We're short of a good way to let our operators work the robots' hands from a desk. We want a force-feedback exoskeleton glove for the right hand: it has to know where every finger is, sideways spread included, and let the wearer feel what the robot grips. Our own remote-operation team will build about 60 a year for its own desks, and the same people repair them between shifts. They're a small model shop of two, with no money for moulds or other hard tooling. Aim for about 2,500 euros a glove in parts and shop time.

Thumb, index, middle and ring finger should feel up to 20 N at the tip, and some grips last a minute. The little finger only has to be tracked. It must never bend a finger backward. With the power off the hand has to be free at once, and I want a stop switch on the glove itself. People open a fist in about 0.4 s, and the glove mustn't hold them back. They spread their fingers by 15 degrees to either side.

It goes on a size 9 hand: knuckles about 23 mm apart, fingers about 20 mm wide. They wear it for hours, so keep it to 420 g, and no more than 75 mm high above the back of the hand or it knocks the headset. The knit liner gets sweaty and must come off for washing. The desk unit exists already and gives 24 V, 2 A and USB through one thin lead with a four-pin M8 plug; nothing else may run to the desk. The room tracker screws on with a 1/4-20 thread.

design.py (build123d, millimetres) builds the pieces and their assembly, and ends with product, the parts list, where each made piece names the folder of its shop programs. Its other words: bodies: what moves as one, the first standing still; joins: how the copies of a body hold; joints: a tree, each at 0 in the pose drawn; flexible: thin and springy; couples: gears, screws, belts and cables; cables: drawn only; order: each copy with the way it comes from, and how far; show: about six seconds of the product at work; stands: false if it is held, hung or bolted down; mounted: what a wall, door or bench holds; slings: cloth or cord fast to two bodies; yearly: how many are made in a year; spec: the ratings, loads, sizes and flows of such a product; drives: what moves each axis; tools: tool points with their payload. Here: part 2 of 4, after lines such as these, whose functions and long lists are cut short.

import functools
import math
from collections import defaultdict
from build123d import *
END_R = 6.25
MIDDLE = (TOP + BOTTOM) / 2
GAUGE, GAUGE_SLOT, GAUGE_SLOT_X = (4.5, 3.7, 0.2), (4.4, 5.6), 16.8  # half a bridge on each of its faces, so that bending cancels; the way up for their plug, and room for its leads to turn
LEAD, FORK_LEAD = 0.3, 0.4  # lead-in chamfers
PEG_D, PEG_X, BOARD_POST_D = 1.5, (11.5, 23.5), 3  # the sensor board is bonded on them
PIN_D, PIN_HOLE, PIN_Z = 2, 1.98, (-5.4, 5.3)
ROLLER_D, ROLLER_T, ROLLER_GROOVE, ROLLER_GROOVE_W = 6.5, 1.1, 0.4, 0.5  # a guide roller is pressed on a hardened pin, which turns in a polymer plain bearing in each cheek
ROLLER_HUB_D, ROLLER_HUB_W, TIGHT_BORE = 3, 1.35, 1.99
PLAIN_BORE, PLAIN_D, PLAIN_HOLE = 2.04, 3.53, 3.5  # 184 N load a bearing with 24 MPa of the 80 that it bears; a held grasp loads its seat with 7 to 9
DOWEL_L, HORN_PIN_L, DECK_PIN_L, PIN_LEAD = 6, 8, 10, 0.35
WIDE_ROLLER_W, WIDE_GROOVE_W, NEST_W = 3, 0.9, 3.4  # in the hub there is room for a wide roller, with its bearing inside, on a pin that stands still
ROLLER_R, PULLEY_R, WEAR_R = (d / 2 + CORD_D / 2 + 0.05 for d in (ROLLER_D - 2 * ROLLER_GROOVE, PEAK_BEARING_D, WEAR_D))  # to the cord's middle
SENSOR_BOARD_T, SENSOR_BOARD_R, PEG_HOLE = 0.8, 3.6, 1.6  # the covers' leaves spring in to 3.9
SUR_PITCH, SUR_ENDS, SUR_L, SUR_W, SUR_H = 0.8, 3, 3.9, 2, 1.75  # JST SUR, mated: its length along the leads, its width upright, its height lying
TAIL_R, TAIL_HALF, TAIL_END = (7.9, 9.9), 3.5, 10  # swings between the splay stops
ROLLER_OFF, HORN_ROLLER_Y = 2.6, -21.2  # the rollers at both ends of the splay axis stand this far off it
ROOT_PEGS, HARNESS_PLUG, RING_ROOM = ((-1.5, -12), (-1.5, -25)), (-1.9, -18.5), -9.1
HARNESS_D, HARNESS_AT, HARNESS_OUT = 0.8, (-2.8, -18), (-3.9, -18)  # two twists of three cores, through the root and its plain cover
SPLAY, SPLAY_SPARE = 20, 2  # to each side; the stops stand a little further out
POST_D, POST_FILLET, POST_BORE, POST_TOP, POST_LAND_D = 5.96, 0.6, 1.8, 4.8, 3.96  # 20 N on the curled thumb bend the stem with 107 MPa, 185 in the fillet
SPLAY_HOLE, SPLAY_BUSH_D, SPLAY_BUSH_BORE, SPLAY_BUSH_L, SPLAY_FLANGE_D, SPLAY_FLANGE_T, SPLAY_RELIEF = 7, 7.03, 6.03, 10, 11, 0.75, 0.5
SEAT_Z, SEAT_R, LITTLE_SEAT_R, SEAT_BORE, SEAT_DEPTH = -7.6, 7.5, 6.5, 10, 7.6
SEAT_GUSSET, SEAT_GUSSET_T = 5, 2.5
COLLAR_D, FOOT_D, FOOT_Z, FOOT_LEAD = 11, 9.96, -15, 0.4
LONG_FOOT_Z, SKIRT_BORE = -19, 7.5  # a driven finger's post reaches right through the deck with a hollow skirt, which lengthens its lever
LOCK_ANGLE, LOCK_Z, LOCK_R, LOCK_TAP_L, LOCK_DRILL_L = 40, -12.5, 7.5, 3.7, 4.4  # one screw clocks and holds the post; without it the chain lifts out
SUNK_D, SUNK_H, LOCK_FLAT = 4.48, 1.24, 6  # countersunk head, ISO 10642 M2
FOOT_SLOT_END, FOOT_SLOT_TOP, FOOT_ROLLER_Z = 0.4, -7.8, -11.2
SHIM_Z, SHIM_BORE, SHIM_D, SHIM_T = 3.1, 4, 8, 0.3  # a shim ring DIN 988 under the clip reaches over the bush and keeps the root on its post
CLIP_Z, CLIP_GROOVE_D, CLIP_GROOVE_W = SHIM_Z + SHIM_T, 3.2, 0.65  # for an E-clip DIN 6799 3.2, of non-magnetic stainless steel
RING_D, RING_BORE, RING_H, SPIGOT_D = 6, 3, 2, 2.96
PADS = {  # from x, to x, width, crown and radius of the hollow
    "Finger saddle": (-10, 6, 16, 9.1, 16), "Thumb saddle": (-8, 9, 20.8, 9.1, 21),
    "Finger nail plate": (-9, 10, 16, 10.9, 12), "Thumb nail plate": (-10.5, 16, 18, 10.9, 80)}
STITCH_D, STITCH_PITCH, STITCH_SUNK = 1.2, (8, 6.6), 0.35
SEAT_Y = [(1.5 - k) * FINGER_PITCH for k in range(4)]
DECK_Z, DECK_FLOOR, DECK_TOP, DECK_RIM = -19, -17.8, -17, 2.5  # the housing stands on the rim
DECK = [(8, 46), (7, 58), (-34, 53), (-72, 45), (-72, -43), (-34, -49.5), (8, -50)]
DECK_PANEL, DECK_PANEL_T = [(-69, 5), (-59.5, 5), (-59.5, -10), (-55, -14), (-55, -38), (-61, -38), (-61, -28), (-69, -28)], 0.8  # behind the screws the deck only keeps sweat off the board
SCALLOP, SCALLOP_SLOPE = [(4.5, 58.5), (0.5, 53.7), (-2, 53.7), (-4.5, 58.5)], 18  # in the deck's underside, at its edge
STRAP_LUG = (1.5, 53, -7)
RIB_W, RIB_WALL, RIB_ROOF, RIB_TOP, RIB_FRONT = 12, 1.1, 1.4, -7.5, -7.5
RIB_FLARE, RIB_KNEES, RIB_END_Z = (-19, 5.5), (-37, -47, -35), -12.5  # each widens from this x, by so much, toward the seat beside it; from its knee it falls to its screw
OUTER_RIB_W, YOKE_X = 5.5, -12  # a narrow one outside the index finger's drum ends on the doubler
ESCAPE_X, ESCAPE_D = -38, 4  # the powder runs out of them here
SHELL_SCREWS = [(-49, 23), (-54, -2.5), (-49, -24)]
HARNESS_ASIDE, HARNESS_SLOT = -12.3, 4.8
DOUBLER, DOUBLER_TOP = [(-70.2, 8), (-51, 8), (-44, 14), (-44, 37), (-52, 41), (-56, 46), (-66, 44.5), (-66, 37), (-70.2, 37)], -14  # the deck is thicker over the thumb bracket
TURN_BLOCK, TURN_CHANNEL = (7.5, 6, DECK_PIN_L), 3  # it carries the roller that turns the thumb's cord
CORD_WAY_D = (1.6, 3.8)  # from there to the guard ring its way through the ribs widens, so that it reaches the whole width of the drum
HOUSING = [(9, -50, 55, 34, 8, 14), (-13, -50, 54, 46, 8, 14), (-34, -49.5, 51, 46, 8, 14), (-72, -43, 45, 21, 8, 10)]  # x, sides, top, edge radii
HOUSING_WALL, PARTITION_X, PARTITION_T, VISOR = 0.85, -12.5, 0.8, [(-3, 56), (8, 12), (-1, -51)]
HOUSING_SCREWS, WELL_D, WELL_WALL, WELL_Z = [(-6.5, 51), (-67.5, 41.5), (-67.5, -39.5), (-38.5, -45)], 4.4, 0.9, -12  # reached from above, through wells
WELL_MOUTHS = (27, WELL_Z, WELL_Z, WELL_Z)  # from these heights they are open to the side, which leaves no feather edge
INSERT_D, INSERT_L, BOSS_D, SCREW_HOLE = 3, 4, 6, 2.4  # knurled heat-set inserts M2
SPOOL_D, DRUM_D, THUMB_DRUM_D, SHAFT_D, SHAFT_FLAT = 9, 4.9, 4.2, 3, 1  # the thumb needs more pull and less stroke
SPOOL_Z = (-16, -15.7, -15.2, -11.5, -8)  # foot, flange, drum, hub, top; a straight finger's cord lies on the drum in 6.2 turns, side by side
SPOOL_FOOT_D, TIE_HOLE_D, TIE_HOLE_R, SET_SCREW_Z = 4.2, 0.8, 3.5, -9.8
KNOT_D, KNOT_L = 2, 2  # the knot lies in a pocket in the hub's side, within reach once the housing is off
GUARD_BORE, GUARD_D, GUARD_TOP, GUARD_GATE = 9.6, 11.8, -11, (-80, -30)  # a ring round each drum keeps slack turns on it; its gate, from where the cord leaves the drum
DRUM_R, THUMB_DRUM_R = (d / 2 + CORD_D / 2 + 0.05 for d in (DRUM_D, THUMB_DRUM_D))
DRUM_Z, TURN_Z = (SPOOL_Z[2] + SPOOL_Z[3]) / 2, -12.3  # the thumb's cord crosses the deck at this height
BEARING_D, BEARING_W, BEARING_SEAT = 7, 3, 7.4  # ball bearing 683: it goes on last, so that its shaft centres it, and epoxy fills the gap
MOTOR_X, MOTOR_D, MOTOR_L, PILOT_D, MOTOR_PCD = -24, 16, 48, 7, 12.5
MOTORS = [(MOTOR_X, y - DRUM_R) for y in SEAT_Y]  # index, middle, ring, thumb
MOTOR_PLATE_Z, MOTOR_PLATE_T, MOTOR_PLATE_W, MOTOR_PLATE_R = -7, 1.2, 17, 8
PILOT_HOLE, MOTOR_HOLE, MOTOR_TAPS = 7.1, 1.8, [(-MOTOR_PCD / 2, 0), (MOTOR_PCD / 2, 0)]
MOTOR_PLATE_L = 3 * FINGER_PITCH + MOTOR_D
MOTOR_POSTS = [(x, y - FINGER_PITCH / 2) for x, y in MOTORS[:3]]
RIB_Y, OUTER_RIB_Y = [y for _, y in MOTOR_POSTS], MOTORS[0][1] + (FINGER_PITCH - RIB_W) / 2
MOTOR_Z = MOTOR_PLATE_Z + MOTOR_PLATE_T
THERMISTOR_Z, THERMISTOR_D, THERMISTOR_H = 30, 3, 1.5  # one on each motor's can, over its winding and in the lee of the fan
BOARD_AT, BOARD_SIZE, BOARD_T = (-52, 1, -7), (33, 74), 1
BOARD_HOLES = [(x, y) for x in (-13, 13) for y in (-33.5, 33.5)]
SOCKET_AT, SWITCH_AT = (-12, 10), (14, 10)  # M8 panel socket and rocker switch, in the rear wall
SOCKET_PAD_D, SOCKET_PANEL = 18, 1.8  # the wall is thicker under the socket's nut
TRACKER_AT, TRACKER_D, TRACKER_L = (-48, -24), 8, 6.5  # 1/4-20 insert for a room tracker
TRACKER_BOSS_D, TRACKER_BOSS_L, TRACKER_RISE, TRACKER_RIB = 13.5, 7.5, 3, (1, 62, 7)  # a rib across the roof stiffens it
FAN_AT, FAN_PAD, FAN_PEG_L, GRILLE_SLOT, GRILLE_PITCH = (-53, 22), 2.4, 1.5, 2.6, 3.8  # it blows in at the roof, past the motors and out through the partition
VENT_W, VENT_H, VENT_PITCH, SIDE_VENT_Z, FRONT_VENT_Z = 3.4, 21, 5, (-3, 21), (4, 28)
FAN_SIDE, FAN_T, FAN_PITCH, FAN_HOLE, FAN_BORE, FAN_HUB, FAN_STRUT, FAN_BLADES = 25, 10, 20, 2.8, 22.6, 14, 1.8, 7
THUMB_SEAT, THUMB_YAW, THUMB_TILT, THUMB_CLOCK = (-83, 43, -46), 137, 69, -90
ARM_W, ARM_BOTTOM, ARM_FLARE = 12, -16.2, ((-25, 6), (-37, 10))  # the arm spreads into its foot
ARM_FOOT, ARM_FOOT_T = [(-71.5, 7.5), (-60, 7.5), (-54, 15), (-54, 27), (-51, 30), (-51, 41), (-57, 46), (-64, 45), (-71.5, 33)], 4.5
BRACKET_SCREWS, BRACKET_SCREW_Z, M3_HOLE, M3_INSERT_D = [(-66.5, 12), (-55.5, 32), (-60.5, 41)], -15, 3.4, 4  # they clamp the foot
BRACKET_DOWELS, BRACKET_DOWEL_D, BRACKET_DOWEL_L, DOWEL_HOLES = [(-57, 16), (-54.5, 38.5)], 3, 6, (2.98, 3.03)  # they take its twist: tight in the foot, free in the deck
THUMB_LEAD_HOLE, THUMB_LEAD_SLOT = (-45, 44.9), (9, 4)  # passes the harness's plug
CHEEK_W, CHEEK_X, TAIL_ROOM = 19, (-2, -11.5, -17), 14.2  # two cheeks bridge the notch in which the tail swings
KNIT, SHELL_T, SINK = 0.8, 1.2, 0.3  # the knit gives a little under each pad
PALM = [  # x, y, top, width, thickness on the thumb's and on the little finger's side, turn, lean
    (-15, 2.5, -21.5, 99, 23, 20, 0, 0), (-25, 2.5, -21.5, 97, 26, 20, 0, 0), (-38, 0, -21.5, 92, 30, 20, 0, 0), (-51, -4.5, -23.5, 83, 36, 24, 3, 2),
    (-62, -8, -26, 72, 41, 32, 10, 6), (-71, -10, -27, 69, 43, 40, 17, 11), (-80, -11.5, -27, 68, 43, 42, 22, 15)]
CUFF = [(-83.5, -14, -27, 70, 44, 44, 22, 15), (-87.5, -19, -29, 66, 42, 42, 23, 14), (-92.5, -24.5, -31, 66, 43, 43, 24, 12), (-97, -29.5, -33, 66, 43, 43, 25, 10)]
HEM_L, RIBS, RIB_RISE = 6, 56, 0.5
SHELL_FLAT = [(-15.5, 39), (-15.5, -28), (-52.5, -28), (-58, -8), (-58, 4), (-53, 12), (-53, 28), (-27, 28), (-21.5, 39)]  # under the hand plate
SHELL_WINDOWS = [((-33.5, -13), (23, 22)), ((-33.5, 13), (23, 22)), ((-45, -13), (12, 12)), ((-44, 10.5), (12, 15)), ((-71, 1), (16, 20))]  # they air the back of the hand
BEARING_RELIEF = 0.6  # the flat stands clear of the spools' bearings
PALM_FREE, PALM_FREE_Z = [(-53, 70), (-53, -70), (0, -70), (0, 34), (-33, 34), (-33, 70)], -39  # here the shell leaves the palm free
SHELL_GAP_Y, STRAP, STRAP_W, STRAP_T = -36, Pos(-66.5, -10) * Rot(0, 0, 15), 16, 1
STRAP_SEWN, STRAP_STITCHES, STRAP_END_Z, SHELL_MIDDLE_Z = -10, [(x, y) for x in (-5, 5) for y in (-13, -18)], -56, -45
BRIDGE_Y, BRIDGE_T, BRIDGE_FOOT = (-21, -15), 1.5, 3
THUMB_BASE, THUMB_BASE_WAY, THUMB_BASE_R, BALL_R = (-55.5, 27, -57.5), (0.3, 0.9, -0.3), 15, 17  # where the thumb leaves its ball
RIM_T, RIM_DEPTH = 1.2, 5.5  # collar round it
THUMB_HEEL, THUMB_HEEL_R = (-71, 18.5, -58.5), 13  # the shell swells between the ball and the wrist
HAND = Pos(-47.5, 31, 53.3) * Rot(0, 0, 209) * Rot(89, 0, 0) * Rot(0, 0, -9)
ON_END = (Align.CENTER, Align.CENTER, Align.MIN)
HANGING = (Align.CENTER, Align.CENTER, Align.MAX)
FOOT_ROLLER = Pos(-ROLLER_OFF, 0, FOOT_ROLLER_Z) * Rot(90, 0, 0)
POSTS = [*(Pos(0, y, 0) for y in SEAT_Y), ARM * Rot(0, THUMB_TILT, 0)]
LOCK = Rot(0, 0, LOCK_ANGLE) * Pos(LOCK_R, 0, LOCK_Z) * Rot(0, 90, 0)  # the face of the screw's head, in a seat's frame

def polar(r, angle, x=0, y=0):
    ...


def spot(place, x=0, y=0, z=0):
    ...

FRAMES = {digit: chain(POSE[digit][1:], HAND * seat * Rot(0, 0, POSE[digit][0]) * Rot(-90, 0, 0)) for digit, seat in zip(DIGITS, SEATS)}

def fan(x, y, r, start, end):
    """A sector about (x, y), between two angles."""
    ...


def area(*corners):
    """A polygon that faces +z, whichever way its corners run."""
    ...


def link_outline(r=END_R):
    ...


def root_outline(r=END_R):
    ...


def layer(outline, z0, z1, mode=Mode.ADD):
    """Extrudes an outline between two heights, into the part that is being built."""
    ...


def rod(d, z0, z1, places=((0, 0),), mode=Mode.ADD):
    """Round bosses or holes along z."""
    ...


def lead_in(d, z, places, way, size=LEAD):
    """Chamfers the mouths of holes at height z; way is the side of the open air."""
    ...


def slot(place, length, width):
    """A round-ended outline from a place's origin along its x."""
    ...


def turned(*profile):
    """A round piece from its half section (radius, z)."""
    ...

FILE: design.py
def make_splay_bush():
    bore, r, flange = SPLAY_BUSH_BORE / 2, SPLAY_BUSH_D / 2, SPLAY_FLANGE_D / 2
    return turned((bore, SPLAY_RELIEF), (bore + SPLAY_RELIEF, 0), (flange, 0), (flange, SPLAY_FLANGE_T), (r, SPLAY_FLANGE_T), (r, SPLAY_BUSH_L - LEAD), (r - LEAD, SPLAY_BUSH_L), (bore, SPLAY_BUSH_L))


def wheel(*half):
    """A round piece that is the same on both sides of z = 0, from the half of its section above."""
    return turned(*half, *((r, -z) for r, z in half[::-1]))


def make_guide_roller():
    r, hub, groove = ROLLER_D / 2, ROLLER_HUB_D / 2, ROLLER_GROOVE_W / 2
    return wheel((TIGHT_BORE / 2, ROLLER_HUB_W / 2), (hub, ROLLER_HUB_W / 2), (hub, ROLLER_T / 2), (r, ROLLER_T / 2), (r, groove), (r - ROLLER_GROOVE, groove))


def make_wide_roller():
    r, side, groove = ROLLER_D / 2, WIDE_ROLLER_W / 2, WIDE_GROOVE_W / 2
    return wheel((PLAIN_HOLE / 2, side), (r, side), (r, groove), (r - ROLLER_GROOVE, groove))


def make_link_board():
    with BuildPart() as board:
        layer(link_outline(SENSOR_BOARD_R), 0, SENSOR_BOARD_T)
        rod(PEG_HOLE, 0, SENSOR_BOARD_T, [(x, 0) for x in PEG_X], Mode.SUBTRACT)
    return board.part


def make_tip_board():
    """The last link's board has the same outline, and carries the gauge's amplifier."""
    return make_link_board()


def make_root_board():
    """It lies chips down, so its y is the root's -y."""
    with BuildPart() as board:
        layer(Rot(180, 0, 0) * root_outline(SENSOR_BOARD_R), 0, SENSOR_BOARD_T)
        rod(PEG_HOLE, 0, SENSOR_BOARD_T, [(x, -y) for x, y in ROOT_PEGS], Mode.SUBTRACT)
    return board.part


POST_SHOULDER = -END_R - SPLAY_FLANGE_T
LOCK_TAP = LOCK * Pos(0, 0, FOOT_D / 2 - LOCK_R)


def splay_post(end):
    bore, r, foot, groove, land, spigot = POST_BORE / 2, POST_D / 2, FOOT_D / 2, CLIP_GROOVE_D / 2, POST_LAND_D / 2, SPIGOT_D / 2
    with BuildPart() as post:
        add(turned((bore, end), (foot - FOOT_LEAD, end), (foot, end + FOOT_LEAD), (foot, SEAT_Z), (COLLAR_D / 2, SEAT_Z), (COLLAR_D / 2, POST_SHOULDER), (r, POST_SHOULDER),
                   (r, SHIM_Z - LEAD), (r - LEAD, SHIM_Z), (land, SHIM_Z), (land, CLIP_Z), (groove, CLIP_Z), (groove, CLIP_Z + CLIP_GROOVE_W), (land, CLIP_Z + CLIP_GROOVE_W),
                   (land, POST_TOP), (spigot, POST_TOP), (spigot, POST_TOP + RING_H), (bore, POST_TOP + RING_H)))
        fillet(post.edges().filter_by(GeomType.CIRCLE).filter_by_position(Axis.Z, POST_SHOULDER - 0.1, POST_SHOULDER + 0.1).sort_by(SortBy.RADIUS)[0], POST_FILLET)
        layer(slot(Pos(FOOT_SLOT_END, 0) * Rot(0, 0, 180), FOOT_D, NEST_W), end, FOOT_SLOT_TOP, Mode.SUBTRACT)
        if end < FOOT_Z:
            rod(SKIRT_BORE, end, FOOT_Z, mode=Mode.SUBTRACT)
        with Locations(FOOT_ROLLER):
            Cylinder(TIGHT_BORE / 2, FOOT_D, mode=Mode.SUBTRACT)
        add(LOCK_TAP * turned((0, 0), (1, 0), (1, -LOCK_TAP_L), (0.8, -LOCK_TAP_L), (0.8, -LOCK_DRILL_L), (0, -LOCK_DRILL_L - 0.48)), mode=Mode.SUBTRACT)  # tapped M2
    return post.part


def make_splay_post():
    return splay_post(FOOT_Z)


def make_long_splay_post():
    return splay_post(LONG_FOOT_Z)


# ---------------------------------------------------------------- the hub

@functools.cache
def seat_lugs(bottom, clock=0):
    """The two lugs between which a root's tail swings, and the flat in which the lock screw's head is sunk."""
    with BuildPart(mode=Mode.PRIVATE) as lugs:
        for side in (1, -1):
            layer(Rot(0, 0, side * (SPLAY + SPLAY_SPARE)) * area((side * TAIL_HALF, -4), (side * TAIL_HALF, -TAIL_R[1]), (side * (TAIL_HALF + 3), 1 - TAIL_R[1]), (side * (TAIL_HALF + 3), -2.5), (side * (TAIL_HALF + 1), -2.5)), bottom, SEAT_Z)
        layer(Rot(0, 0, LOCK_ANGLE - clock) * area((4, -LOCK_FLAT / 2), (LOCK_R, -LOCK_FLAT / 2), (LOCK_R, LOCK_FLAT / 2), (4, LOCK_FLAT / 2)), bottom, SEAT_Z - 1.5)
    return Rot(0, 0, clock) * lugs.part


@functools.cache
def seat_room():
    """The bore for a splay post, with the hole for its screw, a groove for its roller and the slot through which the cord leaves."""
    with BuildPart(mode=Mode.PRIVATE) as room:
        rod(SEAT_BORE, DECK_Z, SEAT_Z + 1)
        layer(area((0, -0.9), (0, 0.9), (-LOCK_R - 1, 0.9), (-LOCK_R - 1, -0.9)), ARM_CORD - 0.9, ARM_CORD + 0.9)
        back = -ROLLER_OFF - ROLLER_D / 2 - 0.2
        layer(area((0, -NEST_W / 2), (0, NEST_W / 2), (back, NEST_W / 2), (back, -NEST_W / 2)), ARM_CORD - 0.9, SEAT_Z + 1)
        with Locations(LOCK):
            Cylinder(SCREW_HOLE / 2, 3, align=HANGING)
            Cone(SUNK_D / 2 - SUNK_H, SUNK_D / 2, SUNK_H, align=HANGING)
    return room.part


# The thumb's cord climbs the bracket and turns over a roller toward its spool
ARM_CORD = FOOT_ROLLER_Z - ROLLER_R
TILT = math.radians(THUMB_TILT)
ARM_END = spot(POSTS[4], (THUMB_SEAT[2] + (ARM_CORD - ROLLER_R) * math.cos(TILT) - TURN_Z + ROLLER_R) / math.sin(TILT), 0, ARM_CORD)
TO_SPOOL = Vector(MOTORS[3][0] - ARM_END.X, MOTORS[3][1] - ARM_END.Y)
TURN_HEADING = math.degrees(math.atan2(TO_SPOOL.Y, TO_SPOOL.X) - math.asin(THUMB_DRUM_R / TO_SPOOL.length))
TURN_ROLLER = Pos(ARM_END.X, ARM_END.Y, TURN_Z - ROLLER_R) * Rot(0, 0, TURN_HEADING) * Pos(ROLLER_R * math.sin(TILT), 0) * Rot(-90, 0, 0)
TURN_SPAN = math.sqrt(TO_SPOOL.length ** 2 - THUMB_DRUM_R ** 2) - ROLLER_R * math.sin(TILT)
CORD_WAY = TURN_ROLLER * Pos(0, -ROLLER_R) * Rot(0, 0, math.degrees(math.atan2(TURN_Z - DRUM_Z, TURN_SPAN))) * Rot(0, 90, 0)  # z runs from the roller to the middle of the drum
LEAVES_DRUM = (90, 90, 90, TURN_HEADING + 270)  # at these angles
BOARD_POSTS = [(BOARD_AT[0] + x, BOARD_AT[1] + y) for x, y in BOARD_HOLES]


def hollow_rib(y, width, flare, knee, end):
    """From its side at y; it is open at its front."""
    def body(wall, roof):
        with BuildPart(mode=Mode.PRIVATE) as block:
            near, far = y + wall, y + width - wall
            layer(area((end, near), (RIB_FRONT, near), (RIB_FRONT, far + flare), (RIB_FLARE[0], far), (end, far)), DECK_FLOOR, RIB_TOP)
            side = area((RIB_FRONT, DECK_FLOOR), (RIB_FRONT, RIB_TOP - roof), (knee, RIB_TOP - roof), (end + roof, RIB_END_Z - roof), (end + roof, DECK_FLOOR))
            extrude(Plane.XZ.offset(-y) * side, amount=2 * RIB_W, both=True, mode=Mode.INTERSECT)
        return block.part
    return body(0, 0) - body(RIB_WALL, RIB_ROOF)

def make_hand_plate():
    with BuildSketch() as deck:
        add(area(*DECK))
        fillet(deck.vertices(), 3)
    with BuildSketch() as pocket:
        add(deck.sketch)
        offset(amount=-DECK_RIM)
    with BuildPart() as plate:
        layer(deck.sketch, DECK_Z, DECK_TOP)
        layer(pocket.sketch, DECK_FLOOR, DECK_TOP, Mode.SUBTRACT)
        layer(area(*DECK_PANEL), DECK_Z + DECK_PANEL_T, DECK_FLOOR, Mode.SUBTRACT)
        extrude(Pos(0, 0, DECK_Z) * area(*SCALLOP), amount=5, dir=(0, *polar(1, SCALLOP_SLOPE)), mode=Mode.SUBTRACT)
        rod(2 * SEAT_R, DECK_FLOOR, SEAT_Z, [(0, y) for y in SEAT_Y[:3]])
        rod(2 * LITTLE_SEAT_R, DECK_FLOOR, SEAT_Z, [(0, SEAT_Y[3])])
        for y in SEAT_Y[:3]:  # gussets tie each driven seat's sides to the ribs
            layer(area((0, y + SEAT_R), (RIB_FRONT - 1, y + SEAT_R), (RIB_FRONT - 1, y - SEAT_GUSSET), (0, y - SEAT_GUSSET)), SEAT_Z - SEAT_GUSSET_T, SEAT_Z)
        layer(area((-1, SEAT_Y[3]), (1, SEAT_Y[3]), (1, STRAP_LUG[1]), (-1, STRAP_LUG[1])), DECK_FLOOR, -TAIL_END - 0.5)  # ties the seats together
        with Locations((*STRAP_LUG[:2], DECK_FLOOR)):
            Box(5, 8, STRAP_LUG[2] - DECK_FLOOR, align=ON_END)
        fillet(plate.edges().filter_by(Axis.X).group_by(Axis.Z)[-1], 2.5)
        with Locations((*STRAP_LUG[:2], STRAP_LUG[2] - 4)):
            Box(9, 3, 4, mode=Mode.SUBTRACT)
        for y, knee, (end, _) in zip(RIB_Y, RIB_KNEES, SHELL_SCREWS):
            add(hollow_rib(y - RIB_W / 2, RIB_W, RIB_FLARE[1], knee, end + BOSS_D / 2))
        add(hollow_rib(OUTER_RIB_Y, OUTER_RIB_W, 0, RIB_KNEES[2], SHELL_SCREWS[0][0] + BOSS_D / 2))
        layer(area((YOKE_X, RIB_Y[2]), (RIB_FRONT, RIB_Y[2]), (RIB_FRONT, OUTER_RIB_Y), (YOKE_X, OUTER_RIB_Y)), RIB_TOP - RIB_ROOF, RIB_TOP)
        layer(area(*DOUBLER), DECK_FLOOR, DOUBLER_TOP)
        rod(BOSS_D + 2, DECK_FLOOR, DOUBLER_TOP, SHELL_SCREWS)
        rod(BOSS_D, DECK_FLOOR, DOUBLER_TOP, HOUSING_SCREWS)
        rod(GUARD_D, DECK_FLOOR, GUARD_TOP, MOTORS)
        rod(BOSS_D, DECK_FLOOR, MOTOR_PLATE_Z, MOTOR_POSTS)
        rod(BOSS_D, DECK_FLOOR, BOARD_AT[2], BOARD_POSTS)
        with Locations(TURN_ROLLER * Pos(0, -0.2)):
            Box(*TURN_BLOCK)
        for y in SEAT_Y:
            add(Pos(0, y) * seat_lugs(DECK_FLOOR))
            add(Pos(0, y) * seat_room(), mode=Mode.SUBTRACT)
        lead_in(SEAT_BORE, SEAT_Z, [(0, y) for y in SEAT_Y], 1)
        rod(GUARD_BORE, SPOOL_Z[0], 0, MOTORS, Mode.SUBTRACT)
        lead_in(GUARD_BORE, GUARD_TOP, MOTORS, 1)
        for centre, angle in zip(MOTORS, LEAVES_DRUM):
            layer(fan(*centre, GUARD_D / 2 + 0.2, *(angle + a for a in GUARD_GATE)), SPOOL_Z[2], GUARD_TOP, Mode.SUBTRACT)
        rod(BEARING_SEAT, DECK_Z, SPOOL_Z[0], MOTORS, Mode.SUBTRACT)
        lead_in(BEARING_SEAT, DECK_Z, MOTORS, -1)
        rod(INSERT_D, DECK_Z, 0, MOTOR_POSTS + BOARD_POSTS + HOUSING_SCREWS, Mode.SUBTRACT)  # right through, so that the powder runs out
        rod(ESCAPE_D, DECK_Z, DECK_FLOOR, [(ESCAPE_X, y) for y in RIB_Y], Mode.SUBTRACT)
        rod(OUTER_RIB_W - 2 * RIB_WALL, DECK_Z, DECK_FLOOR, [(ESCAPE_X, OUTER_RIB_Y + OUTER_RIB_W / 2)], Mode.SUBTRACT)
        rod(SCREW_HOLE, DECK_Z, DOUBLER_TOP, SHELL_SCREWS, Mode.SUBTRACT)
        rod(M3_HOLE, DECK_Z, DOUBLER_TOP, BRACKET_SCREWS, Mode.SUBTRACT)
        rod(BOSS_D, BRACKET_SCREW_Z, DOUBLER_TOP, BRACKET_SCREWS, Mode.SUBTRACT)
        rod(DOWEL_HOLES[1], DECK_Z, DOUBLER_TOP, BRACKET_DOWELS, Mode.SUBTRACT)
        lead_in(DOWEL_HOLES[1], DECK_Z, BRACKET_DOWELS, -1)
        with BuildSketch(Plane.XY.offset(DECK_Z)):
            with Locations(THUMB_LEAD_HOLE):
                RectangleRounded(*THUMB_LEAD_SLOT, 1)
        extrude(amount=DOUBLER_TOP - DECK_Z, mode=Mode.SUBTRACT)
        with Locations(TURN_ROLLER):
            Cylinder(PIN_HOLE / 2, DECK_PIN_L, mode=Mode.SUBTRACT)
        for side, length in ((1, TURN_CHANNEL), (-1, DECK_PIN_L + 2)):  # room for the pin and its reamer
            with Locations(TURN_ROLLER * Pos(0, -1, side * (DECK_PIN_L + length) / 2)):
                Box(TURN_CHANNEL, 5, length, mode=Mode.SUBTRACT)
        with Locations(CORD_WAY):  # the thumb's cord passes two ribs
            Cone(CORD_WAY_D[0] / 2, CORD_WAY_D[1] / 2, TURN_SPAN - GUARD_D / 2, align=ON_END, mode=Mode.SUBTRACT)
        with Locations(TURN_ROLLER * Pos(-0.6, 0)):
            Box(ROLLER_D + 2.4, 10, NEST_W, mode=Mode.SUBTRACT)
        with Locations(POSTS[4] * Pos(-34, 0, ARM_CORD) * Rot(0, 90, 0)):
            Cylinder(1, 8, mode=Mode.SUBTRACT)
    return plate.part


UNDER_DECK = POSTS[4].inverse() * Pos(0, 0, DECK_Z)  # the deck's underside, in the frame of the thumb's seat


def make_thumb_bracket():
    """In the frame of its seat: the arm runs along -x to the hand plate."""
    with BuildSketch() as notch:
        Circle(TAIL_R[1] + 1.2)
        Rectangle(4 * TAIL_R[1], TAIL_ROOM, mode=Mode.INTERSECT)
    with BuildSketch() as foot:
        add(area(*ARM_FOOT))
        fillet(foot.vertices(), 2)
    with BuildPart() as bracket:
        side = [(CHEEK_X[0], ARM_W / 2), (2 * CHEEK_X[0], CHEEK_W / 2), (CHEEK_X[1], CHEEK_W / 2), (CHEEK_X[2], ARM_W / 2), *ARM_FLARE]
        layer(area(*side, *((x, -y) for x, y in side[::-1])), ARM_BOTTOM, SEAT_Z)
        layer(notch.sketch, -TAIL_END - 0.5, 0, Mode.SUBTRACT)
        rod(2 * SEAT_R, ARM_BOTTOM, SEAT_Z)
        add(seat_lugs(ARM_BOTTOM, THUMB_CLOCK))
        extrude(UNDER_DECK * foot.sketch, amount=-ARM_FOOT_T)
        with Locations(UNDER_DECK):
            Box(200, 200, 20, align=ON_END, mode=Mode.SUBTRACT)
        for places, d in ((BRACKET_SCREWS, M3_INSERT_D), (BRACKET_DOWELS, DOWEL_HOLES[0])):
            with Locations(*(UNDER_DECK * Pos(*p) for p in places)):
                Cylinder(d / 2, ARM_FOOT_T + 1, align=HANGING, mode=Mode.SUBTRACT)
        add(seat_room(), mode=Mode.SUBTRACT)
        lead_in(SEAT_BORE, SEAT_Z, [(0, 0)], 1)
        layer(area((0, -NEST_W / 2), (0, NEST_W / 2), (-LOCK_R - 1, NEST_W / 2), (-LOCK_R - 1, -NEST_W / 2)), ARM_BOTTOM, ARM_CORD, Mode.SUBTRACT)  # leaves no skin under the cord
        with Locations(Pos(0, 0, ARM_CORD) * Rot(0, -90, 0)):
            Cylinder(0.8, 50, align=ON_END, mode=Mode.SUBTRACT)
        for room in (palm_body(SHELL_T + 0.4), thumb_ball(SHELL_T + RIM_T + 0.4, 1), thumb_heel(0.4)):  # hollowed to clear the hand shell
            add(POSTS[4].inverse() * room, mode=Mode.SUBTRACT)
    return bracket.part


def hood(inset):
    """The housing's outer body, or the room inside it."""
    sections = []
    for k, (x, y0, y1, top, r0, r1) in enumerate(HOUSING):
        roof = top - inset * (0.55 if k == 3 else 1.15)  # the wall keeps its thickness under the slopes
        with BuildSketch(Plane.YZ.offset(x + inset * (k == 3)), mode=Mode.PRIVATE) as section:
            add(area((y0 + inset, DECK_TOP - inset), (y1 - inset, DECK_TOP - inset), (y1 - inset, roof), (y0 + inset, roof)))
            for end, r in ((0, r0), (-1, r1)):
                fillet(section.vertices().group_by(Axis.Y)[-1].sort_by(Axis.X)[end], r - inset)
        sections.append(section.sketch.face().outer_wire())
    return Solid.make_loft(sections, ruled=True)


ROOF_SLOPE = math.degrees(math.atan2(HOUSING[2][3] - HOUSING[3][3], HOUSING[2][0] - HOUSING[3][0]))
TRACKER, GRILLE = (Pos(x, y, HOUSING[2][3] + (x - HOUSING[2][0]) * math.tan(math.radians(ROOF_SLOPE))) * Rot(0, -ROOF_SLOPE, 0) * Pos(0, 0, rise) for x, y, rise in ((*TRACKER_AT, TRACKER_RISE), (*FAN_AT, 0)))
BLOWER = GRILLE * Pos(0, 0, -FAN_PAD - FAN_T)
FAN_SCREWS, FAN_PEGS = ([(x, side * FAN_PITCH / 2) for side in (1, -1)] for x in (-FAN_PITCH / 2, FAN_PITCH / 2))  # the screws stand where a socket reaches their nuts
SOCKET, SWITCH = (Pos(HOUSING[3][0], *p) * Rot(0, -90, 0) * Rot(0, 0, turn) for p, turn in ((SOCKET_AT, 0), (SWITCH_AT, 90)))
LAST_LANE = HOUSING[1][1] + HOUSING_WALL + HARNESS_SLOT / 2  # the harnesses pass between the motors, the last along the wall


def make_housing():
    with BuildPart() as room:  # less the partition behind the roots and the bosses
        add(hood(HOUSING_WALL))
        layer(area((PARTITION_X, -60), (PARTITION_X, 60), (PARTITION_X - PARTITION_T, 60), (PARTITION_X - PARTITION_T, -60)), RIB_TOP + 0.5, 50, Mode.SUBTRACT)
        for x, y in HOUSING_SCREWS:
            layer(slot(Pos(x, y) * Rot(0, 0, math.copysign(90, y)), BOSS_D, WELL_D + 2 * WELL_WALL), DOUBLER_TOP, 50, Mode.SUBTRACT)
        with Locations(TRACKER):
            Cylinder(TRACKER_BOSS_D / 2, TRACKER_BOSS_L, align=HANGING, mode=Mode.SUBTRACT)
            Box(*TRACKER_RIB, align=HANGING, mode=Mode.SUBTRACT)
        with Locations(SOCKET):
            Cylinder(SOCKET_PAD_D / 2, SOCKET_PANEL, align=HANGING, mode=Mode.SUBTRACT)
        with Locations(GRILLE):
            Box(FAN_SIDE + 1, FAN_SIDE + 1, FAN_PAD, align=HANGING, mode=Mode.SUBTRACT)
        with Locations(*(GRILLE * Pos(*p, -FAN_PAD) for p in FAN_PEGS)):
            Cone(FAN_HOLE / 2 - 0.5, FAN_HOLE / 2 - 0.1, FAN_PEG_L, align=HANGING, mode=Mode.SUBTRACT)
    with BuildSketch() as grille:
        with GridLocations(0, GRILLE_PITCH, 1, 6):
            Rectangle(FAN_BORE, GRILLE_SLOT)
        Circle(FAN_BORE / 2, mode=Mode.INTERSECT)
        with Locations(*FAN_SCREWS):
            Circle(SCREW_HOLE / 2)
    with BuildSketch() as front:
        with BuildLine():
            ThreePointArc(*VISOR)
            Polyline(VISOR[2], (20, VISOR[2][1]), (20, VISOR[0][1]), VISOR[0])
        make_face()
    with BuildPart() as housing:
        add(hood(0))
        with Locations(TRACKER):
            Cylinder(TRACKER_BOSS_D / 2, TRACKER_RISE + 1, align=HANGING)
        add(room.part, mode=Mode.SUBTRACT)
        extrude(GRILLE * grille.sketch, amount=FAN_PAD + 1, both=True, mode=Mode.SUBTRACT)
        layer(front.sketch, DECK_Z, 50, Mode.SUBTRACT)
        with Locations(*((x, y + math.copysign(2, y), DOUBLER_TOP) for x, y in HOUSING_SCREWS)):  # notches over the plate's bosses
            Box(BOSS_D + 0.6, BOSS_D + 4.6, 5, align=HANGING, mode=Mode.SUBTRACT)
        rod(SCREW_HOLE, DECK_TOP, WELL_Z, HOUSING_SCREWS, Mode.SUBTRACT)
        rod(WELL_D, WELL_Z, 50, HOUSING_SCREWS, Mode.SUBTRACT)
        with Locations(*((x, y + math.copysign(WELL_D, y), z) for (x, y), z in zip(HOUSING_SCREWS, WELL_MOUTHS))):
            Box(WELL_D, 2 * WELL_D, 70, align=ON_END, mode=Mode.SUBTRACT)
        for y in SEAT_Y:  # slots, open below, for the harnesses
            with Locations((PARTITION_X, max(y + HARNESS_ASIDE, LAST_LANE), DECK_TOP)):
                Box(4, HARNESS_SLOT, 2 - HARNESS_AT[1] - DECK_TOP, align=ON_END, mode=Mode.SUBTRACT)
        with Locations(SWITCH):
            Box(ROCKER_SWITCH_CUT_L, ROCKER_SWITCH_CUT_W, 6, mode=Mode.SUBTRACT)
        with Locations(SOCKET):
            Cylinder(CIRCULAR_CONNECTOR_THREAD / 2 + 0.1, 6, mode=Mode.SUBTRACT)
        with Locations(TRACKER):
            Cylinder(TRACKER_D / 2, 2 * TRACKER_BOSS_L + 2, mode=Mode.SUBTRACT)
        with Locations(*((MOTOR_X + k * VENT_PITCH, y, z) for k in (-1, 0, 1) for y in (HOUSING[2][1], HOUSING[2][2] + 1) for z in SIDE_VENT_Z)):  # vents beside the motors
            Box(VENT_W, 8, VENT_H, mode=Mode.SUBTRACT)
        with Locations(*((PARTITION_X, y + k * VENT_PITCH, z) for k in (-1, 0, 1) for y in SEAT_Y for z in FRONT_VENT_Z)):  # and ahead of them
            Box(4, VENT_W, VENT_H, mode=Mode.SUBTRACT)
    return housing.part


def make_motor_plate():
    with BuildPart() as plate:
        with BuildSketch():
            with Locations((MOTOR_X, -DRUM_R)):
                RectangleRounded(MOTOR_PLATE_W, MOTOR_PLATE_L, MOTOR_PLATE_R)
            with Locations(*MOTORS):
                Circle(PILOT_HOLE / 2, mode=Mode.SUBTRACT)
                with Locations(*MOTOR_TAPS):
                    Circle(MOTOR_HOLE / 2, mode=Mode.SUBTRACT)
            with Locations(*MOTOR_POSTS):
                Circle(SCREW_HOLE / 2, mode=Mode.SUBTRACT)
        extrude(amount=MOTOR_PLATE_T)
    return plate.part


def spool_with(drum_d):
    foot, flange, drum, hub, top = SPOOL_Z
    bore, r = SHAFT_D / 2, SPOOL_D / 2
    with BuildPart() as spool:
        add(turned((bore, foot), (SPOOL_FOOT_D / 2, foot), (SPOOL_FOOT_D / 2, flange), (r, flange), (r, drum), (drum_d / 2, drum), (drum_d / 2, hub), (r, hub), (r, top), (bore, top)))
        rod(TIE_HOLE_D, hub, top, [(0, TIE_HOLE_R)], Mode.SUBTRACT)
        with Locations(Pos(0, r, SET_SCREW_Z) * Rot(90, 0, 0)):
            Cylinder(KNOT_D / 2, KNOT_L, align=ON_END, mode=Mode.SUBTRACT)
        with Locations(Pos(0, 0, SET_SCREW_Z) * Rot(90, 0, 0)):  # tapped M2
            Cylinder(1, r + 1, align=ON_END, mode=Mode.SUBTRACT)
    return spool.part


def make_spool():
    return spool_with(DRUM_D)


def make_thumb_spool():
    return spool_with(THUMB_DRUM_D)


def make_main_board():
    with BuildPart() as board:
        with BuildSketch():
            RectangleRounded(*BOARD_SIZE, 2)
            with Locations(*BOARD_HOLES):
                Circle(1.1, mode=Mode.SUBTRACT)
        extrude(amount=BOARD_T)
    return board.part


# ---------------------------------------------------------------- glove and hand shell

def girth(x, y, top, width, thumb_side, little_side, turn, lean, out=0.0):
    """The outline round the hand: two round ends under a flat back, larger by out."""
    r1, r2 = thumb_side / 2, little_side / 2
    a, b = (width / 2 - r1, -r1), (r2 - width / 2, -r2)
    under = 270 - 2 * math.degrees(math.atan2(r1 - r2, a[0] - b[0]))
    first = [polar(r1 + out, t, *a) for t in (90, (under - 270) / 2, under - 360)]
    second = [polar(r2 + out, t, *b) for t in (under, (under + 90) / 2, 90)]
    outline = Wire([Edge.make_three_point_arc(*first), Edge.make_line(first[2], second[0]), Edge.make_three_point_arc(*second), Edge.make_line(second[2], first[0])])
    return Pos(x, y, top - r1) * Rot(0, 0, turn) * Rot(0, -lean, 0) * Pos(0, 0, r1) * Plane.YZ.location * outline


@functools.cache
def palm_body(out=0.0):
    return Solid.make_loft([girth(*row, out) for row in PALM])


def resting(place, sizes, aside, wide, high, lean=0, pitch=0, sink=SINK):
    """A station of a finger that lies in the hollow of a saddle or nail plate."""
    *_, width, crown, radius = sizes
    steps = [aside + wide * k / 50 for k in range(-49, 50)]
    drop = max(radius - math.sqrt(radius ** 2 - s ** 2) + high * math.sqrt(1 - ((s - aside) / wide) ** 2) for s in steps if abs(s) <= width / 2)
    return place * Pos(-2, crown + drop - sink, MIDDLE + aside) * Rot(0, -lean, pitch), wide, high


FINGERS = {  # knuckle: y, half width, half height; then aside, half width, half height under the two saddles and the nail plate
    "index": ((37.5, 13, 9.5), (1.5, 12, 10), (2, 12, 10), (0.5, 9.5, 8)),
    "middle": ((11.5, 11, 9.5), (0, 10, 9.5), (0, 10, 9), (0, 9, 8)),
    "ring": ((-11.5, 11, 9.5), (0, 10, 9.5), (0, 9.5, 9), (0, 9, 8)),
    "little": ((-34.5, 10.5, 8.5), (0, 9, 7.5), (0, 9, 7.5), (0, 8.5, 7))}
KNUCKLE_Z, FINGERTIP = -32, (3, 9)  # straight length and dome
THUMB = ((-1, 15.5, 13.5, 0, -1), (0, 12.5, 11.5, 0, -4), (3.5, 12, 10, 24, -1, -0.1))  # its tip leans aside
THUMB_TIP = (9, 12)
BASE = Location(Plane(THUMB_BASE, z_dir=THUMB_BASE_WAY))
BALL_DEPTH = math.sqrt(BALL_R ** 2 - THUMB_BASE_R ** 2)


def pads(digit):
    kind = "Thumb" if digit == "thumb" else "Finger"
    return {8: f"{kind} saddle", 9: f"{kind} saddle", 7: f"{kind} nail plate"}


@functools.cache
def stations(digit):
    """Where the knit is held: at the palm, under the two saddles and under the nail plate."""
    sizes = THUMB if digit == "thumb" else FINGERS[digit][1:]
    held = [resting(FRAMES[digit][k], PADS[name], *size) for (k, name), size in zip(pads(digit).items(), sizes)]
    if digit == "thumb":
        base, across = Plane(HAND * BASE), Plane(held[0][0]).z_dir
        return [(Location(Plane(base.origin, base.z_dir, across - base.z_dir * across.dot(base.z_dir))), THUMB_BASE_R, THUMB_BASE_R), *held]
    y, wide, high = FINGERS[digit][0]
    return [(HAND * Pos(PALM[0][0], y, KNUCKLE_Z) * Rot(-90, 0, 0), wide, high), *held]


def oval(origin, along, across, wide, high):
    plane = Plane(origin, x_dir=across - along * across.dot(along), z_dir=along)
    return Wire([Edge.make_ellipse(wide + 0.01, high, plane, start, start + 120) for start in (90, 210, 330)])


def sleeve(first, second, out, steps=6):
    """A smooth length of finger from one station to the next."""
    a, b = Plane(first[0]), Plane(second[0])
    handle = (b.origin - a.origin).length / 3 / math.cos(math.radians(a.x_dir.get_angle(b.x_dir) / 4)) ** 2
    way = Edge.make_bezier(a.origin, a.origin + a.x_dir * handle, b.origin - b.x_dir * handle, b.origin)
    return Solid.make_loft([oval(way @ t, (a.x_dir * (1 - t) + b.x_dir * t).normalized(), a.z_dir * (1 - t) + b.z_dir * t, *(p * (1 - t) + q * t + out for p, q in zip(first[1:], second[1:])))
                            for t in (k / steps for k in range(steps + 1))])


def make_glove_stall(digit, k):
    with BuildPart() as stall:
        add(sleeve(*stations(digit)[k:k + 2], 0))
        add(sleeve(*stations(digit)[k:k + 2], -KNIT), mode=Mode.SUBTRACT)
    return stall.part


def make_glove_tip(digit):
    place, wide, high = stations(digit)[3]
    straight, dome = THUMB_TIP if digit == "thumb" else FINGERTIP
    at = Plane(place)

    def body(out):
        rows = [(x, 1) for x in range(0, straight, 3)] + [(straight + (dome + out) * math.sin(t), math.cos(t)) for t in map(math.radians, range(0, 86, 17))]
        return Solid.make_loft([oval(at.origin + at.x_dir * x, at.x_dir, at.z_dir, (wide + out) * f, (high + out) * f) for x, f in rows])
    with BuildPart() as tip:
        add(body(0))
        add(body(-KNIT), mode=Mode.SUBTRACT)
    return tip.part


@functools.cache
def thumb_ball(out, top=0.0):
    """The ball of the thumb, up to a plane square to the thumb's base."""
    r = BALL_R + out
    return BASE * Pos(0, 0, -BALL_DEPTH) * Solid.make_sphere(r, angle2=math.degrees(math.asin((BALL_DEPTH + top) / r)))


def thumb_heel(out):
    """A ball that ends just behind the collar."""
    centre, r = spot(BASE.inverse(), *THUMB_HEEL), THUMB_HEEL_R + out
    return BASE * Pos(centre) * Solid.make_sphere(r, angle2=math.degrees(math.asin((out - RIM_DEPTH - 0.3 - centre.Z) / r)))


def make_glove_palm():
    with BuildPart() as palm:
        add(palm_body())
        add(thumb_ball(0))
        add(palm_body(-KNIT), mode=Mode.SUBTRACT)
        add(thumb_ball(-KNIT, 1), mode=Mode.SUBTRACT)
        extrude(Face(girth(*PALM[0], -KNIT / 2)), amount=KNIT, dir=(-1, 0, 0))  # webs between the fingers
        for (y, wide, high), *_ in FINGERS.values():
            extrude(Face(oval(Vector(PALM[0][0], y, KNUCKLE_Z), Vector(1, 0, 0), Vector(0, 1, 0), wide - KNIT, high - KNIT)), amount=KNIT, dir=(-1, 0, 0), mode=Mode.SUBTRACT)
        add(thumb_way(-KNIT), mode=Mode.SUBTRACT)
    return palm.part


def thumb_way(out):
    """Room for the thumb where it passes the edge of the palm."""
    return BASE * Pos(0, 0, -1) * Solid.make_cylinder(THUMB_BASE_R + out, 16)


def ribbed(row):
    outline = girth(*row)
    crest = girth(*row, RIB_RISE)
    return Wire([Edge.make_three_point_arc(outline @ (k / RIBS), crest @ ((k + 0.5) / RIBS), outline @ ((k + 1) % RIBS / RIBS)) for k in range(RIBS)])


def make_glove_cuff():
    rows = [PALM[-1], *CUFF]
    with BuildPart() as cuff:
        add(Solid.make_loft([ribbed(row) for row in rows], ruled=True))
        add(Solid.make_loft([girth(*row, -KNIT) for row in rows], ruled=True), mode=Mode.SUBTRACT)
    return cuff.part


def make_glove_hem():
    x, y, *rest = CUFF[-1]
    rows = [((*polar(-s * HEM_L, rest[-2] + 8, x, y), *rest), out) for s, out in ((0, 0.9), (0.2, 1.6), (0.8, 1.6), (1, 0.7))]
    with BuildPart() as hem:
        add(Solid.make_loft([girth(*row, out) for row, out in rows], ruled=True))
        add(Solid.make_loft([girth(*rows[k][0], -KNIT) for k in (0, -1)], ruled=True), mode=Mode.SUBTRACT)
    return hem.part


def free_palm():
    return Solid.extrude(Pos(0, 0, PALM_FREE_Z) * area(*PALM_FREE), (0, 0, -60))


def band(out, y0, y1, z0, z1, x0=-STRAP_W / 2, x1=STRAP_W / 2):
    """A piece of the hand's body, larger by out, within a box along the strap."""
    return palm_body(out) & STRAP * Solid.extrude(Pos(0, 0, z0) * area((x0, y0), (x1, y0), (x1, y1), (x0, y1)), (0, 0, z1 - z0))


BRIDGE_UNDER = SHELL_T + STRAP_T + 0.1
BRIDGE_OVER, BRIDGE_HALF = BRIDGE_UNDER + BRIDGE_T, STRAP_W / 2 + 0.3


def bridge():
    with BuildPart(mode=Mode.PRIVATE) as bar:
        add(band(BRIDGE_OVER, *BRIDGE_Y, SHELL_MIDDLE_Z, DECK_Z, -BRIDGE_HALF - BRIDGE_FOOT, BRIDGE_HALF + BRIDGE_FOOT))
        add(band(BRIDGE_UNDER, BRIDGE_Y[0] - 1, BRIDGE_Y[1] + 1, SHELL_MIDDLE_Z - 1, DECK_Z, -BRIDGE_HALF, BRIDGE_HALF), mode=Mode.SUBTRACT)
    return bar.part


def make_hand_shell():
    with BuildPart() as shell:
        add(palm_body(SHELL_T))
        add(bridge())
        add(thumb_ball(SHELL_T, -RIM_T))
        add(thumb_heel(0))
        add(thumb_heel(-SHELL_T), mode=Mode.SUBTRACT)
        with BuildSketch(Plane.XY.offset(DECK_Z)) as flat:
            add(area(*SHELL_FLAT))
            fillet(flat.vertices(), 2)
        extrude(amount=-7)
        with BuildSketch(Plane.XY.offset(DECK_Z)):
            for centre, size in SHELL_WINDOWS:
                with Locations(centre):
                    RectangleRounded(*size, 4)
        extrude(amount=-12, mode=Mode.SUBTRACT)
        rod(INSERT_D, DECK_Z - 8, DECK_Z, SHELL_SCREWS, Mode.SUBTRACT)
        rod(BEARING_SEAT, DECK_Z - BEARING_RELIEF, DECK_Z, MOTORS[:3], Mode.SUBTRACT)
        add(palm_body(), mode=Mode.SUBTRACT)
        add(thumb_ball(0), mode=Mode.SUBTRACT)
        add(thumb_way(3), mode=Mode.SUBTRACT)
        add(free_palm(), mode=Mode.SUBTRACT)
        layer(area((0, SHELL_GAP_Y), (-100, SHELL_GAP_Y), (-100, -60), (0, -60)), -90, 0, Mode.SUBTRACT)
        rod(STITCH_D, -90, SHELL_MIDDLE_Z, [tuple(spot(STRAP, *p))[:2] for p in STRAP_STITCHES], Mode.SUBTRACT)
    return shell.part


def make_thumb_collar():
    """It lies on the shell's ball, about the axis of the thumb's base."""
    on_ball = lambda out, z: (math.sqrt((BALL_R + out) ** 2 - (BALL_DEPTH + z) ** 2), z)
    with BuildPart() as collar:
        with BuildSketch(Plane.XZ):
            with BuildLine():
                outer = ThreePointArc(*(on_ball(SHELL_T + RIM_T, z) for z in (-RIM_DEPTH, -RIM_DEPTH / 2, 0)))
                inner = ThreePointArc(*(on_ball(SHELL_T, z) for z in (-RIM_DEPTH, -RIM_DEPTH / 2, -RIM_T)))
                Polyline(outer @ 1, on_ball(0.8, 0), on_ball(0.1, -RIM_T), inner @ 1)
                Line(inner @ 0, outer @ 0)
            make_face()
        revolve(axis=Axis.Z)
        add(BASE.inverse() * palm_body(SHELL_T + 0.3), mode=Mode.SUBTRACT)
        add(BASE.inverse() * free_palm(), mode=Mode.SUBTRACT)
    return collar.part


def make_strap():
    with BuildPart() as strap:
        add(band(SHELL_T + STRAP_T, -60, STRAP_SEWN, -90, STRAP_END_Z))
        add(band(SHELL_T + 2 * STRAP_T, -60, BRIDGE_Y[0] - STRAP_T, STRAP_END_Z, 0))
        add(band(BRIDGE_OVER + STRAP_T, BRIDGE_Y[0] - STRAP_T, BRIDGE_Y[1] + STRAP_T, SHELL_MIDDLE_Z, 0))
        add(bridge(), mode=Mode.SUBTRACT)
        add(palm_body(SHELL_T), mode=Mode.SUBTRACT)
    return strap.part


# ---------------------------------------------------------------- bought parts

def tube(bore, d, z0, z1):
    return turned((bore / 2, z0), (d / 2, z0), (d / 2, z1), (bore / 2, z1))


def disc(d, h, edge=0.2):
    return turned((0, 0), (d / 2 - edge, 0), (d / 2, edge), (d / 2, h - edge), (d / 2 - edge, h), (0, h))


def hard_pin(length):
    """ISO 8734; it stands on the end that leads."""
    with BuildPart() as pin:
        with Locations((0, 0, PIN_LEAD)):
            Cylinder(PIN_D / 2, length - PIN_LEAD, align=ON_END)
        fillet(pin.edges().sort_by(Axis.Z)[-1], 0.08 * PIN_D)  # the end that is struck
        Cone(PIN_D / 2 - PIN_LEAD * math.tan(math.radians(15)), PIN_D / 2, PIN_LEAD, align=ON_END)
    return pin.part


def cap_screw(d, length, head, key):
    with BuildPart() as screw:
        add(turned((0, -length), (d / 2 - 0.2, -length), (d / 2, 0.2 - length), (d / 2, 0), (head / 2, 0), (head / 2, d - 0.15), (head / 2 - 0.15, d), (0, d)))
        with BuildSketch(Plane.XY.offset(d)):
            RegularPolygon(key / 2, 6, major_radius=False)
        extrude(amount=-0.55 * d, mode=Mode.SUBTRACT)
    return screw.part


def sunk_screw(d, length, key):
    with BuildPart() as screw:
        add(turned((0, -length), (d / 2 - 0.2, -length), (d / 2, 0.2 - length), (d / 2, -SUNK_H), (SUNK_D / 2, 0), (0, 0)))
        with BuildSketch():
            RegularPolygon(key / 2, 6, major_radius=False)
        extrude(amount=-0.4 * d, mode=Mode.SUBTRACT)
    return screw.part


def make_nut():
    with BuildPart() as nut:
        with BuildSketch():
            RegularPolygon(2, 6, major_radius=False)
            Circle(1, mode=Mode.SUBTRACT)
        extrude(amount=1.6)
    return nut.part


SET_SCREW_L, CLIP_D, CLIP_T = 3, 7, 0.6

def make_set_screw():
    with BuildPart() as screw:
        add(turned((0, -SET_SCREW_L), (0.75, -SET_SCREW_L), (1, 0.25 - SET_SCREW_L), (1, 0), (0, 0)))
        with BuildSketch():
            RegularPolygon(0.45, 6, major_radius=False)
        extrude(amount=-1.2, mode=Mode.SUBTRACT)
    return screw.part


def make_clip():
    """It opens toward -y."""
    with BuildPart() as clip:
        add(tube(CLIP_GROOVE_D, CLIP_D, 0, CLIP_T))
        layer(area((-1.35, 0), (1.35, 0), (1.35, -1.5), (1.7, -4), (-1.7, -4), (-1.35, -1.5)), 0, CLIP_T, Mode.SUBTRACT)
    return clip.part


GEARBOX_L, ENCODER_L, MOTOR_TAP_L, MOTOR_LEADS_Z = 16, 3, 3.5, 45


def make_gear_motor():
    r, seams = MOTOR_D / 2, (GEARBOX_L, MOTOR_L - ENCODER_L)
    with BuildPart() as motor:
        add(turned((0, -MOTOR_PLATE_T), (PILOT_D / 2, -MOTOR_PLATE_T), (PILOT_D / 2, 0), (r, 0),
                   *(p for z in seams for p in ((r, z - 0.3), (r - 0.3, z), (r, z + 0.3))), (r, MOTOR_L - 0.5), (r - 0.5, MOTOR_L), (0, MOTOR_L)))
        with Locations((-r, 0, MOTOR_LEADS_Z)):  # terminals of motor and encoder
            Box(2, 6, 3)
        rod(SHAFT_D + 0.06, -MOTOR_PLATE_T, 4.1, mode=Mode.SUBTRACT)
        rod(1.6, 0, MOTOR_TAP_L, MOTOR_TAPS, Mode.SUBTRACT)
    return motor.part


def make_motor_shaft():
    with BuildPart() as shaft:
        add(Pos(0, 0, SPOOL_Z[0] - BEARING_W - MOTOR_Z) * disc(SHAFT_D, MOTOR_Z + 4 + BEARING_W - SPOOL_Z[0]))
        with Locations((0, -SHAFT_FLAT - 1, SET_SCREW_Z - MOTOR_Z)):
            Box(4, 2, 4, mode=Mode.SUBTRACT)
    return shaft.part


def plug(size):
    """A keyed board socket with its plug in it."""
    length, width, height = size
    with BuildPart() as pair:
        Box(length, width, 0.7 * height, align=ON_END)
        Box(length - 0.8, width - 0.8, height, align=ON_END)
    return pair.part


def small_plug(pins, lying=False):
    """A keyed JST SUR socket with its plug in it; the leads leave toward z, or lying toward x."""
    length, height = (SUR_L, SUR_H) if lying else (SUR_W, SUR_L)
    with BuildPart() as pair:
        with Locations(((length - SUR_W) / 2, 0)):
            Box(length, SUR_ENDS + (pins - 1) * SUR_PITCH, height, align=ON_END)
    return pair.part


def make_strain_gauge():
    with BuildPart() as gauge:
        Box(*GAUGE, align=ON_END)
    return gauge.part


def make_thermistor():
    with BuildPart() as bead:
        add(Pos(MOTOR_D / 2 - 0.5, 0) * Rot(0, 90, 0) * disc(THERMISTOR_D, THERMISTOR_H + 0.5, 0.4))
        Cylinder(MOTOR_D / 2, 2 * THERMISTOR_D, mode=Mode.SUBTRACT)
    return bead.part


def make_fan_frame():
    """The air leaves toward -z."""
    with BuildPart() as frame:
        with BuildSketch():
            RectangleRounded(FAN_SIDE, FAN_SIDE, 2)
            Circle(FAN_BORE / 2, mode=Mode.SUBTRACT)
            with GridLocations(FAN_PITCH, FAN_PITCH, 2, 2):
                Circle(FAN_HOLE / 2, mode=Mode.SUBTRACT)
        extrude(amount=FAN_T)
        with BuildSketch():
            Circle(FAN_HUB / 2)
            with PolarLocations(FAN_BORE / 2 - 2, 3, -90):
                Rectangle(5.4, 3)
        extrude(amount=FAN_STRUT)
    return frame.part


def make_fan_rotor():
    low, high, tip = FAN_STRUT + 0.4, FAN_T - 0.5, FAN_BORE / 2 - 0.8
    with BuildPart() as rotor:
        rod(FAN_HUB, low, high)
        with Locations(*(Rot(0, 0, 360 * k / FAN_BLADES) * Pos(tip / 2 + 2.5, 0, (low + high) / 2) * Rot(50, 0, 0) for k in range(FAN_BLADES))):
            Box(tip - 5, 7, 0.6)
    return rotor.part


ROCKER_SWITCH_L = 15  # rim length, in front of the panel
ROCKER_SWITCH_W = 10.5  # rim width
ROCKER_SWITCH_RIM = 1.5  # rim thickness
ROCKER_SWITCH_CUT_L = 13.5  # cut-out length
ROCKER_SWITCH_CUT_W = 8.5  # cut-out width
ROCKER_SWITCH_PANEL_MIN = 0.8  # thinnest panel
ROCKER_SWITCH_PANEL_MAX = 2  # thickest panel
ROCKER_SWITCH_DEPTH = 10.5  # body depth behind the panel's front, without the tabs
ROCKER_SWITCH_TILT = 11  # tilt of the rocker to either side
ROCKER_SWITCH_TAB_W = 2.8  # width of the push-on tabs
ROCKER_SWITCH_TAB_L = 6  # length of the tabs
ROCKER_SWITCH_TABS = [[0, 0], [5, 0]]  # tabs' places, x and y


def make_rocker_switch_housing():
    with BuildPart() as housing:
        with Locations((0, 0, ROCKER_SWITCH_RIM / 2)):
            Box(ROCKER_SWITCH_L, ROCKER_SWITCH_W, ROCKER_SWITCH_RIM)
        fillet(housing.edges().filter_by(Axis.Z), 1)
        chamfer(housing.faces().sort_by(Axis.Z)[-1].edges(), 0.5)
        with Locations((0, 0, -ROCKER_SWITCH_DEPTH / 2)):
            Box(ROCKER_SWITCH_CUT_L - 0.3, ROCKER_SWITCH_CUT_W - 0.3, ROCKER_SWITCH_DEPTH)
        with BuildSketch(Plane.XZ):  # snap wedges at both ends; their slopes take every panel thickness
            end = ROCKER_SWITCH_CUT_L / 2 - 0.2
            Polygon((end, -ROCKER_SWITCH_PANEL_MIN), (end + 0.75, -ROCKER_SWITCH_PANEL_MAX - 0.4), (end, -ROCKER_SWITCH_DEPTH * 0.65), align=None)
            mirror(about=Plane.YZ)
        extrude(amount=ROCKER_SWITCH_CUT_W * 0.22, both=True)
        with Locations((0, 0, -2.5 - ROCKER_SWITCH_L / 10)):  # well for the rocker
            Box(ROCKER_SWITCH_CUT_L - 2.3, ROCKER_SWITCH_CUT_W - 1.7, ROCKER_SWITCH_L, align=(Align.CENTER, Align.CENTER, Align.MIN), mode=Mode.SUBTRACT)
        with Locations(Location((0, 0, ROCKER_SWITCH_RIM / 2), (90, 0, 0))):
            Cylinder(0.65, ROCKER_SWITCH_CUT_W - 0.8, mode=Mode.SUBTRACT)  # the rocker's pivots snap in here
        with Locations(*[(x, y, -ROCKER_SWITCH_DEPTH - ROCKER_SWITCH_TAB_L / 2) for x, y in ROCKER_SWITCH_TABS]):
            Box(0.8, ROCKER_SWITCH_TAB_W, ROCKER_SWITCH_TAB_L)
        with Locations(*[Location((x, y, -ROCKER_SWITCH_DEPTH - ROCKER_SWITCH_TAB_L * 0.6), (0, 90, 0)) for x, y in ROCKER_SWITCH_TABS]):
            Cylinder(ROCKER_SWITCH_TAB_W / 7, 2, mode=Mode.SUBTRACT)
    return housing.part


def make_rocker_switch_rocker():
    r, slope = ROCKER_SWITCH_CUT_L / 2 - 1.3, math.tan(math.radians(ROCKER_SWITCH_TILT))
    top = ROCKER_SWITCH_RIM / 2 + 0.3  # height of the V's bottom above the pivot
    with BuildPart() as level:
        with BuildSketch(Plane.XZ):
            Circle(r)
            Polygon((0, top), (r, top + r * slope), (r, -2), (-r, -2), (-r, top + r * slope), align=None, mode=Mode.INTERSECT)
        extrude(amount=ROCKER_SWITCH_CUT_W / 2 - 1, both=True)
        with Locations(Location((0, 0, 0), (90, 0, 0))):
            Cylinder(0.6, ROCKER_SWITCH_CUT_W - 0.9)
        with BuildSketch(Plane(Location((0.55 * r, 0, top + 0.55 * r * slope), (0, -ROCKER_SWITCH_TILT, 0)))):
            Rectangle(r * 0.4, 0.6)  # I: on
        extrude(amount=-0.2, mode=Mode.SUBTRACT)
        with BuildSketch(Plane(Location((-0.55 * r, 0, top + 0.55 * r * slope), (0, ROCKER_SWITCH_TILT, 0)))):
            Circle(r * 0.2)  # O: off
            Circle(r * 0.2 - 0.5, mode=Mode.SUBTRACT)
        extrude(amount=-0.2, mode=Mode.SUBTRACT)
    with BuildPart() as rocker:
        with Locations(Location((0, 0, ROCKER_SWITCH_RIM / 2), (0, -ROCKER_SWITCH_TILT, 0))):
            add(level.part)
    return rocker.part


CIRCULAR_CONNECTOR_SPOTS = [(1.237, 1.237), (-1.237, 1.237), (-1.237, -1.237), (1.237, -1.237)]  # contacts' places, x and y
CIRCULAR_CONNECTOR_PIND = 1  # pin diameter of the plug
CIRCULAR_CONNECTOR_KEYS = [90]  # keyways round the insert, only indicated
CIRCULAR_CONNECTOR_RIBS = []  # ribs round the insert in place of keyways (B), only indicated
CIRCULAR_CONNECTOR_KEYW = 0.9  # width of keyway or rib, only indicated
CIRCULAR_CONNECTOR_MATE = 8  # inner thread, which takes the screw of a cable plug with pins, pitch 1 mm
CIRCULAR_CONNECTOR_CORE = 5.4  # insert diameter
CIRCULAR_CONNECTOR_DEEP = 7  # depth of the room for the plug
CIRCULAR_CONNECTOR_THREAD = 10  # thread in the panel
CIRCULAR_CONNECTOR_FACE = 3  # front end above the seat
CIRCULAR_CONNECTOR_TAIL = 12  # housing behind the seat
CIRCULAR_CONNECTOR_CUP = 3  # length of the solder ends
CIRCULAR_CONNECTOR_L = 18  # length overall
CIRCULAR_CONNECTOR_FLANGE = 13  # flange diameter
CIRCULAR_CONNECTOR_FZ = 0  # where the flange begins
CIRCULAR_CONNECTOR_FT = 3  # flange thickness
CIRCULAR_CONNECTOR_NUT = 12  # nut across flats
CIRCULAR_CONNECTOR_NZ = -4.5  # where the nut begins
CIRCULAR_CONNECTOR_NUTT = 2.5  # nut thickness


def make_circular_connector_shell():
    with BuildPart() as shell:
        with Locations((0, 0, -CIRCULAR_CONNECTOR_TAIL)):
            Cylinder(CIRCULAR_CONNECTOR_THREAD / 2, CIRCULAR_CONNECTOR_TAIL + CIRCULAR_CONNECTOR_FACE, align=(Align.CENTER, Align.CENTER, Align.MIN))
        with Locations((0, 0, CIRCULAR_CONNECTOR_FZ)):
            Cylinder(CIRCULAR_CONNECTOR_FLANGE / 2, CIRCULAR_CONNECTOR_FT, align=(Align.CENTER, Align.CENTER, Align.MIN))
        chamfer(shell.faces().sort_by(Axis.Z)[-1].edges(), 0.4)
        Cylinder(CIRCULAR_CONNECTOR_MATE / 2, 3 * CIRCULAR_CONNECTOR_L, mode=Mode.SUBTRACT)
    return shell.part
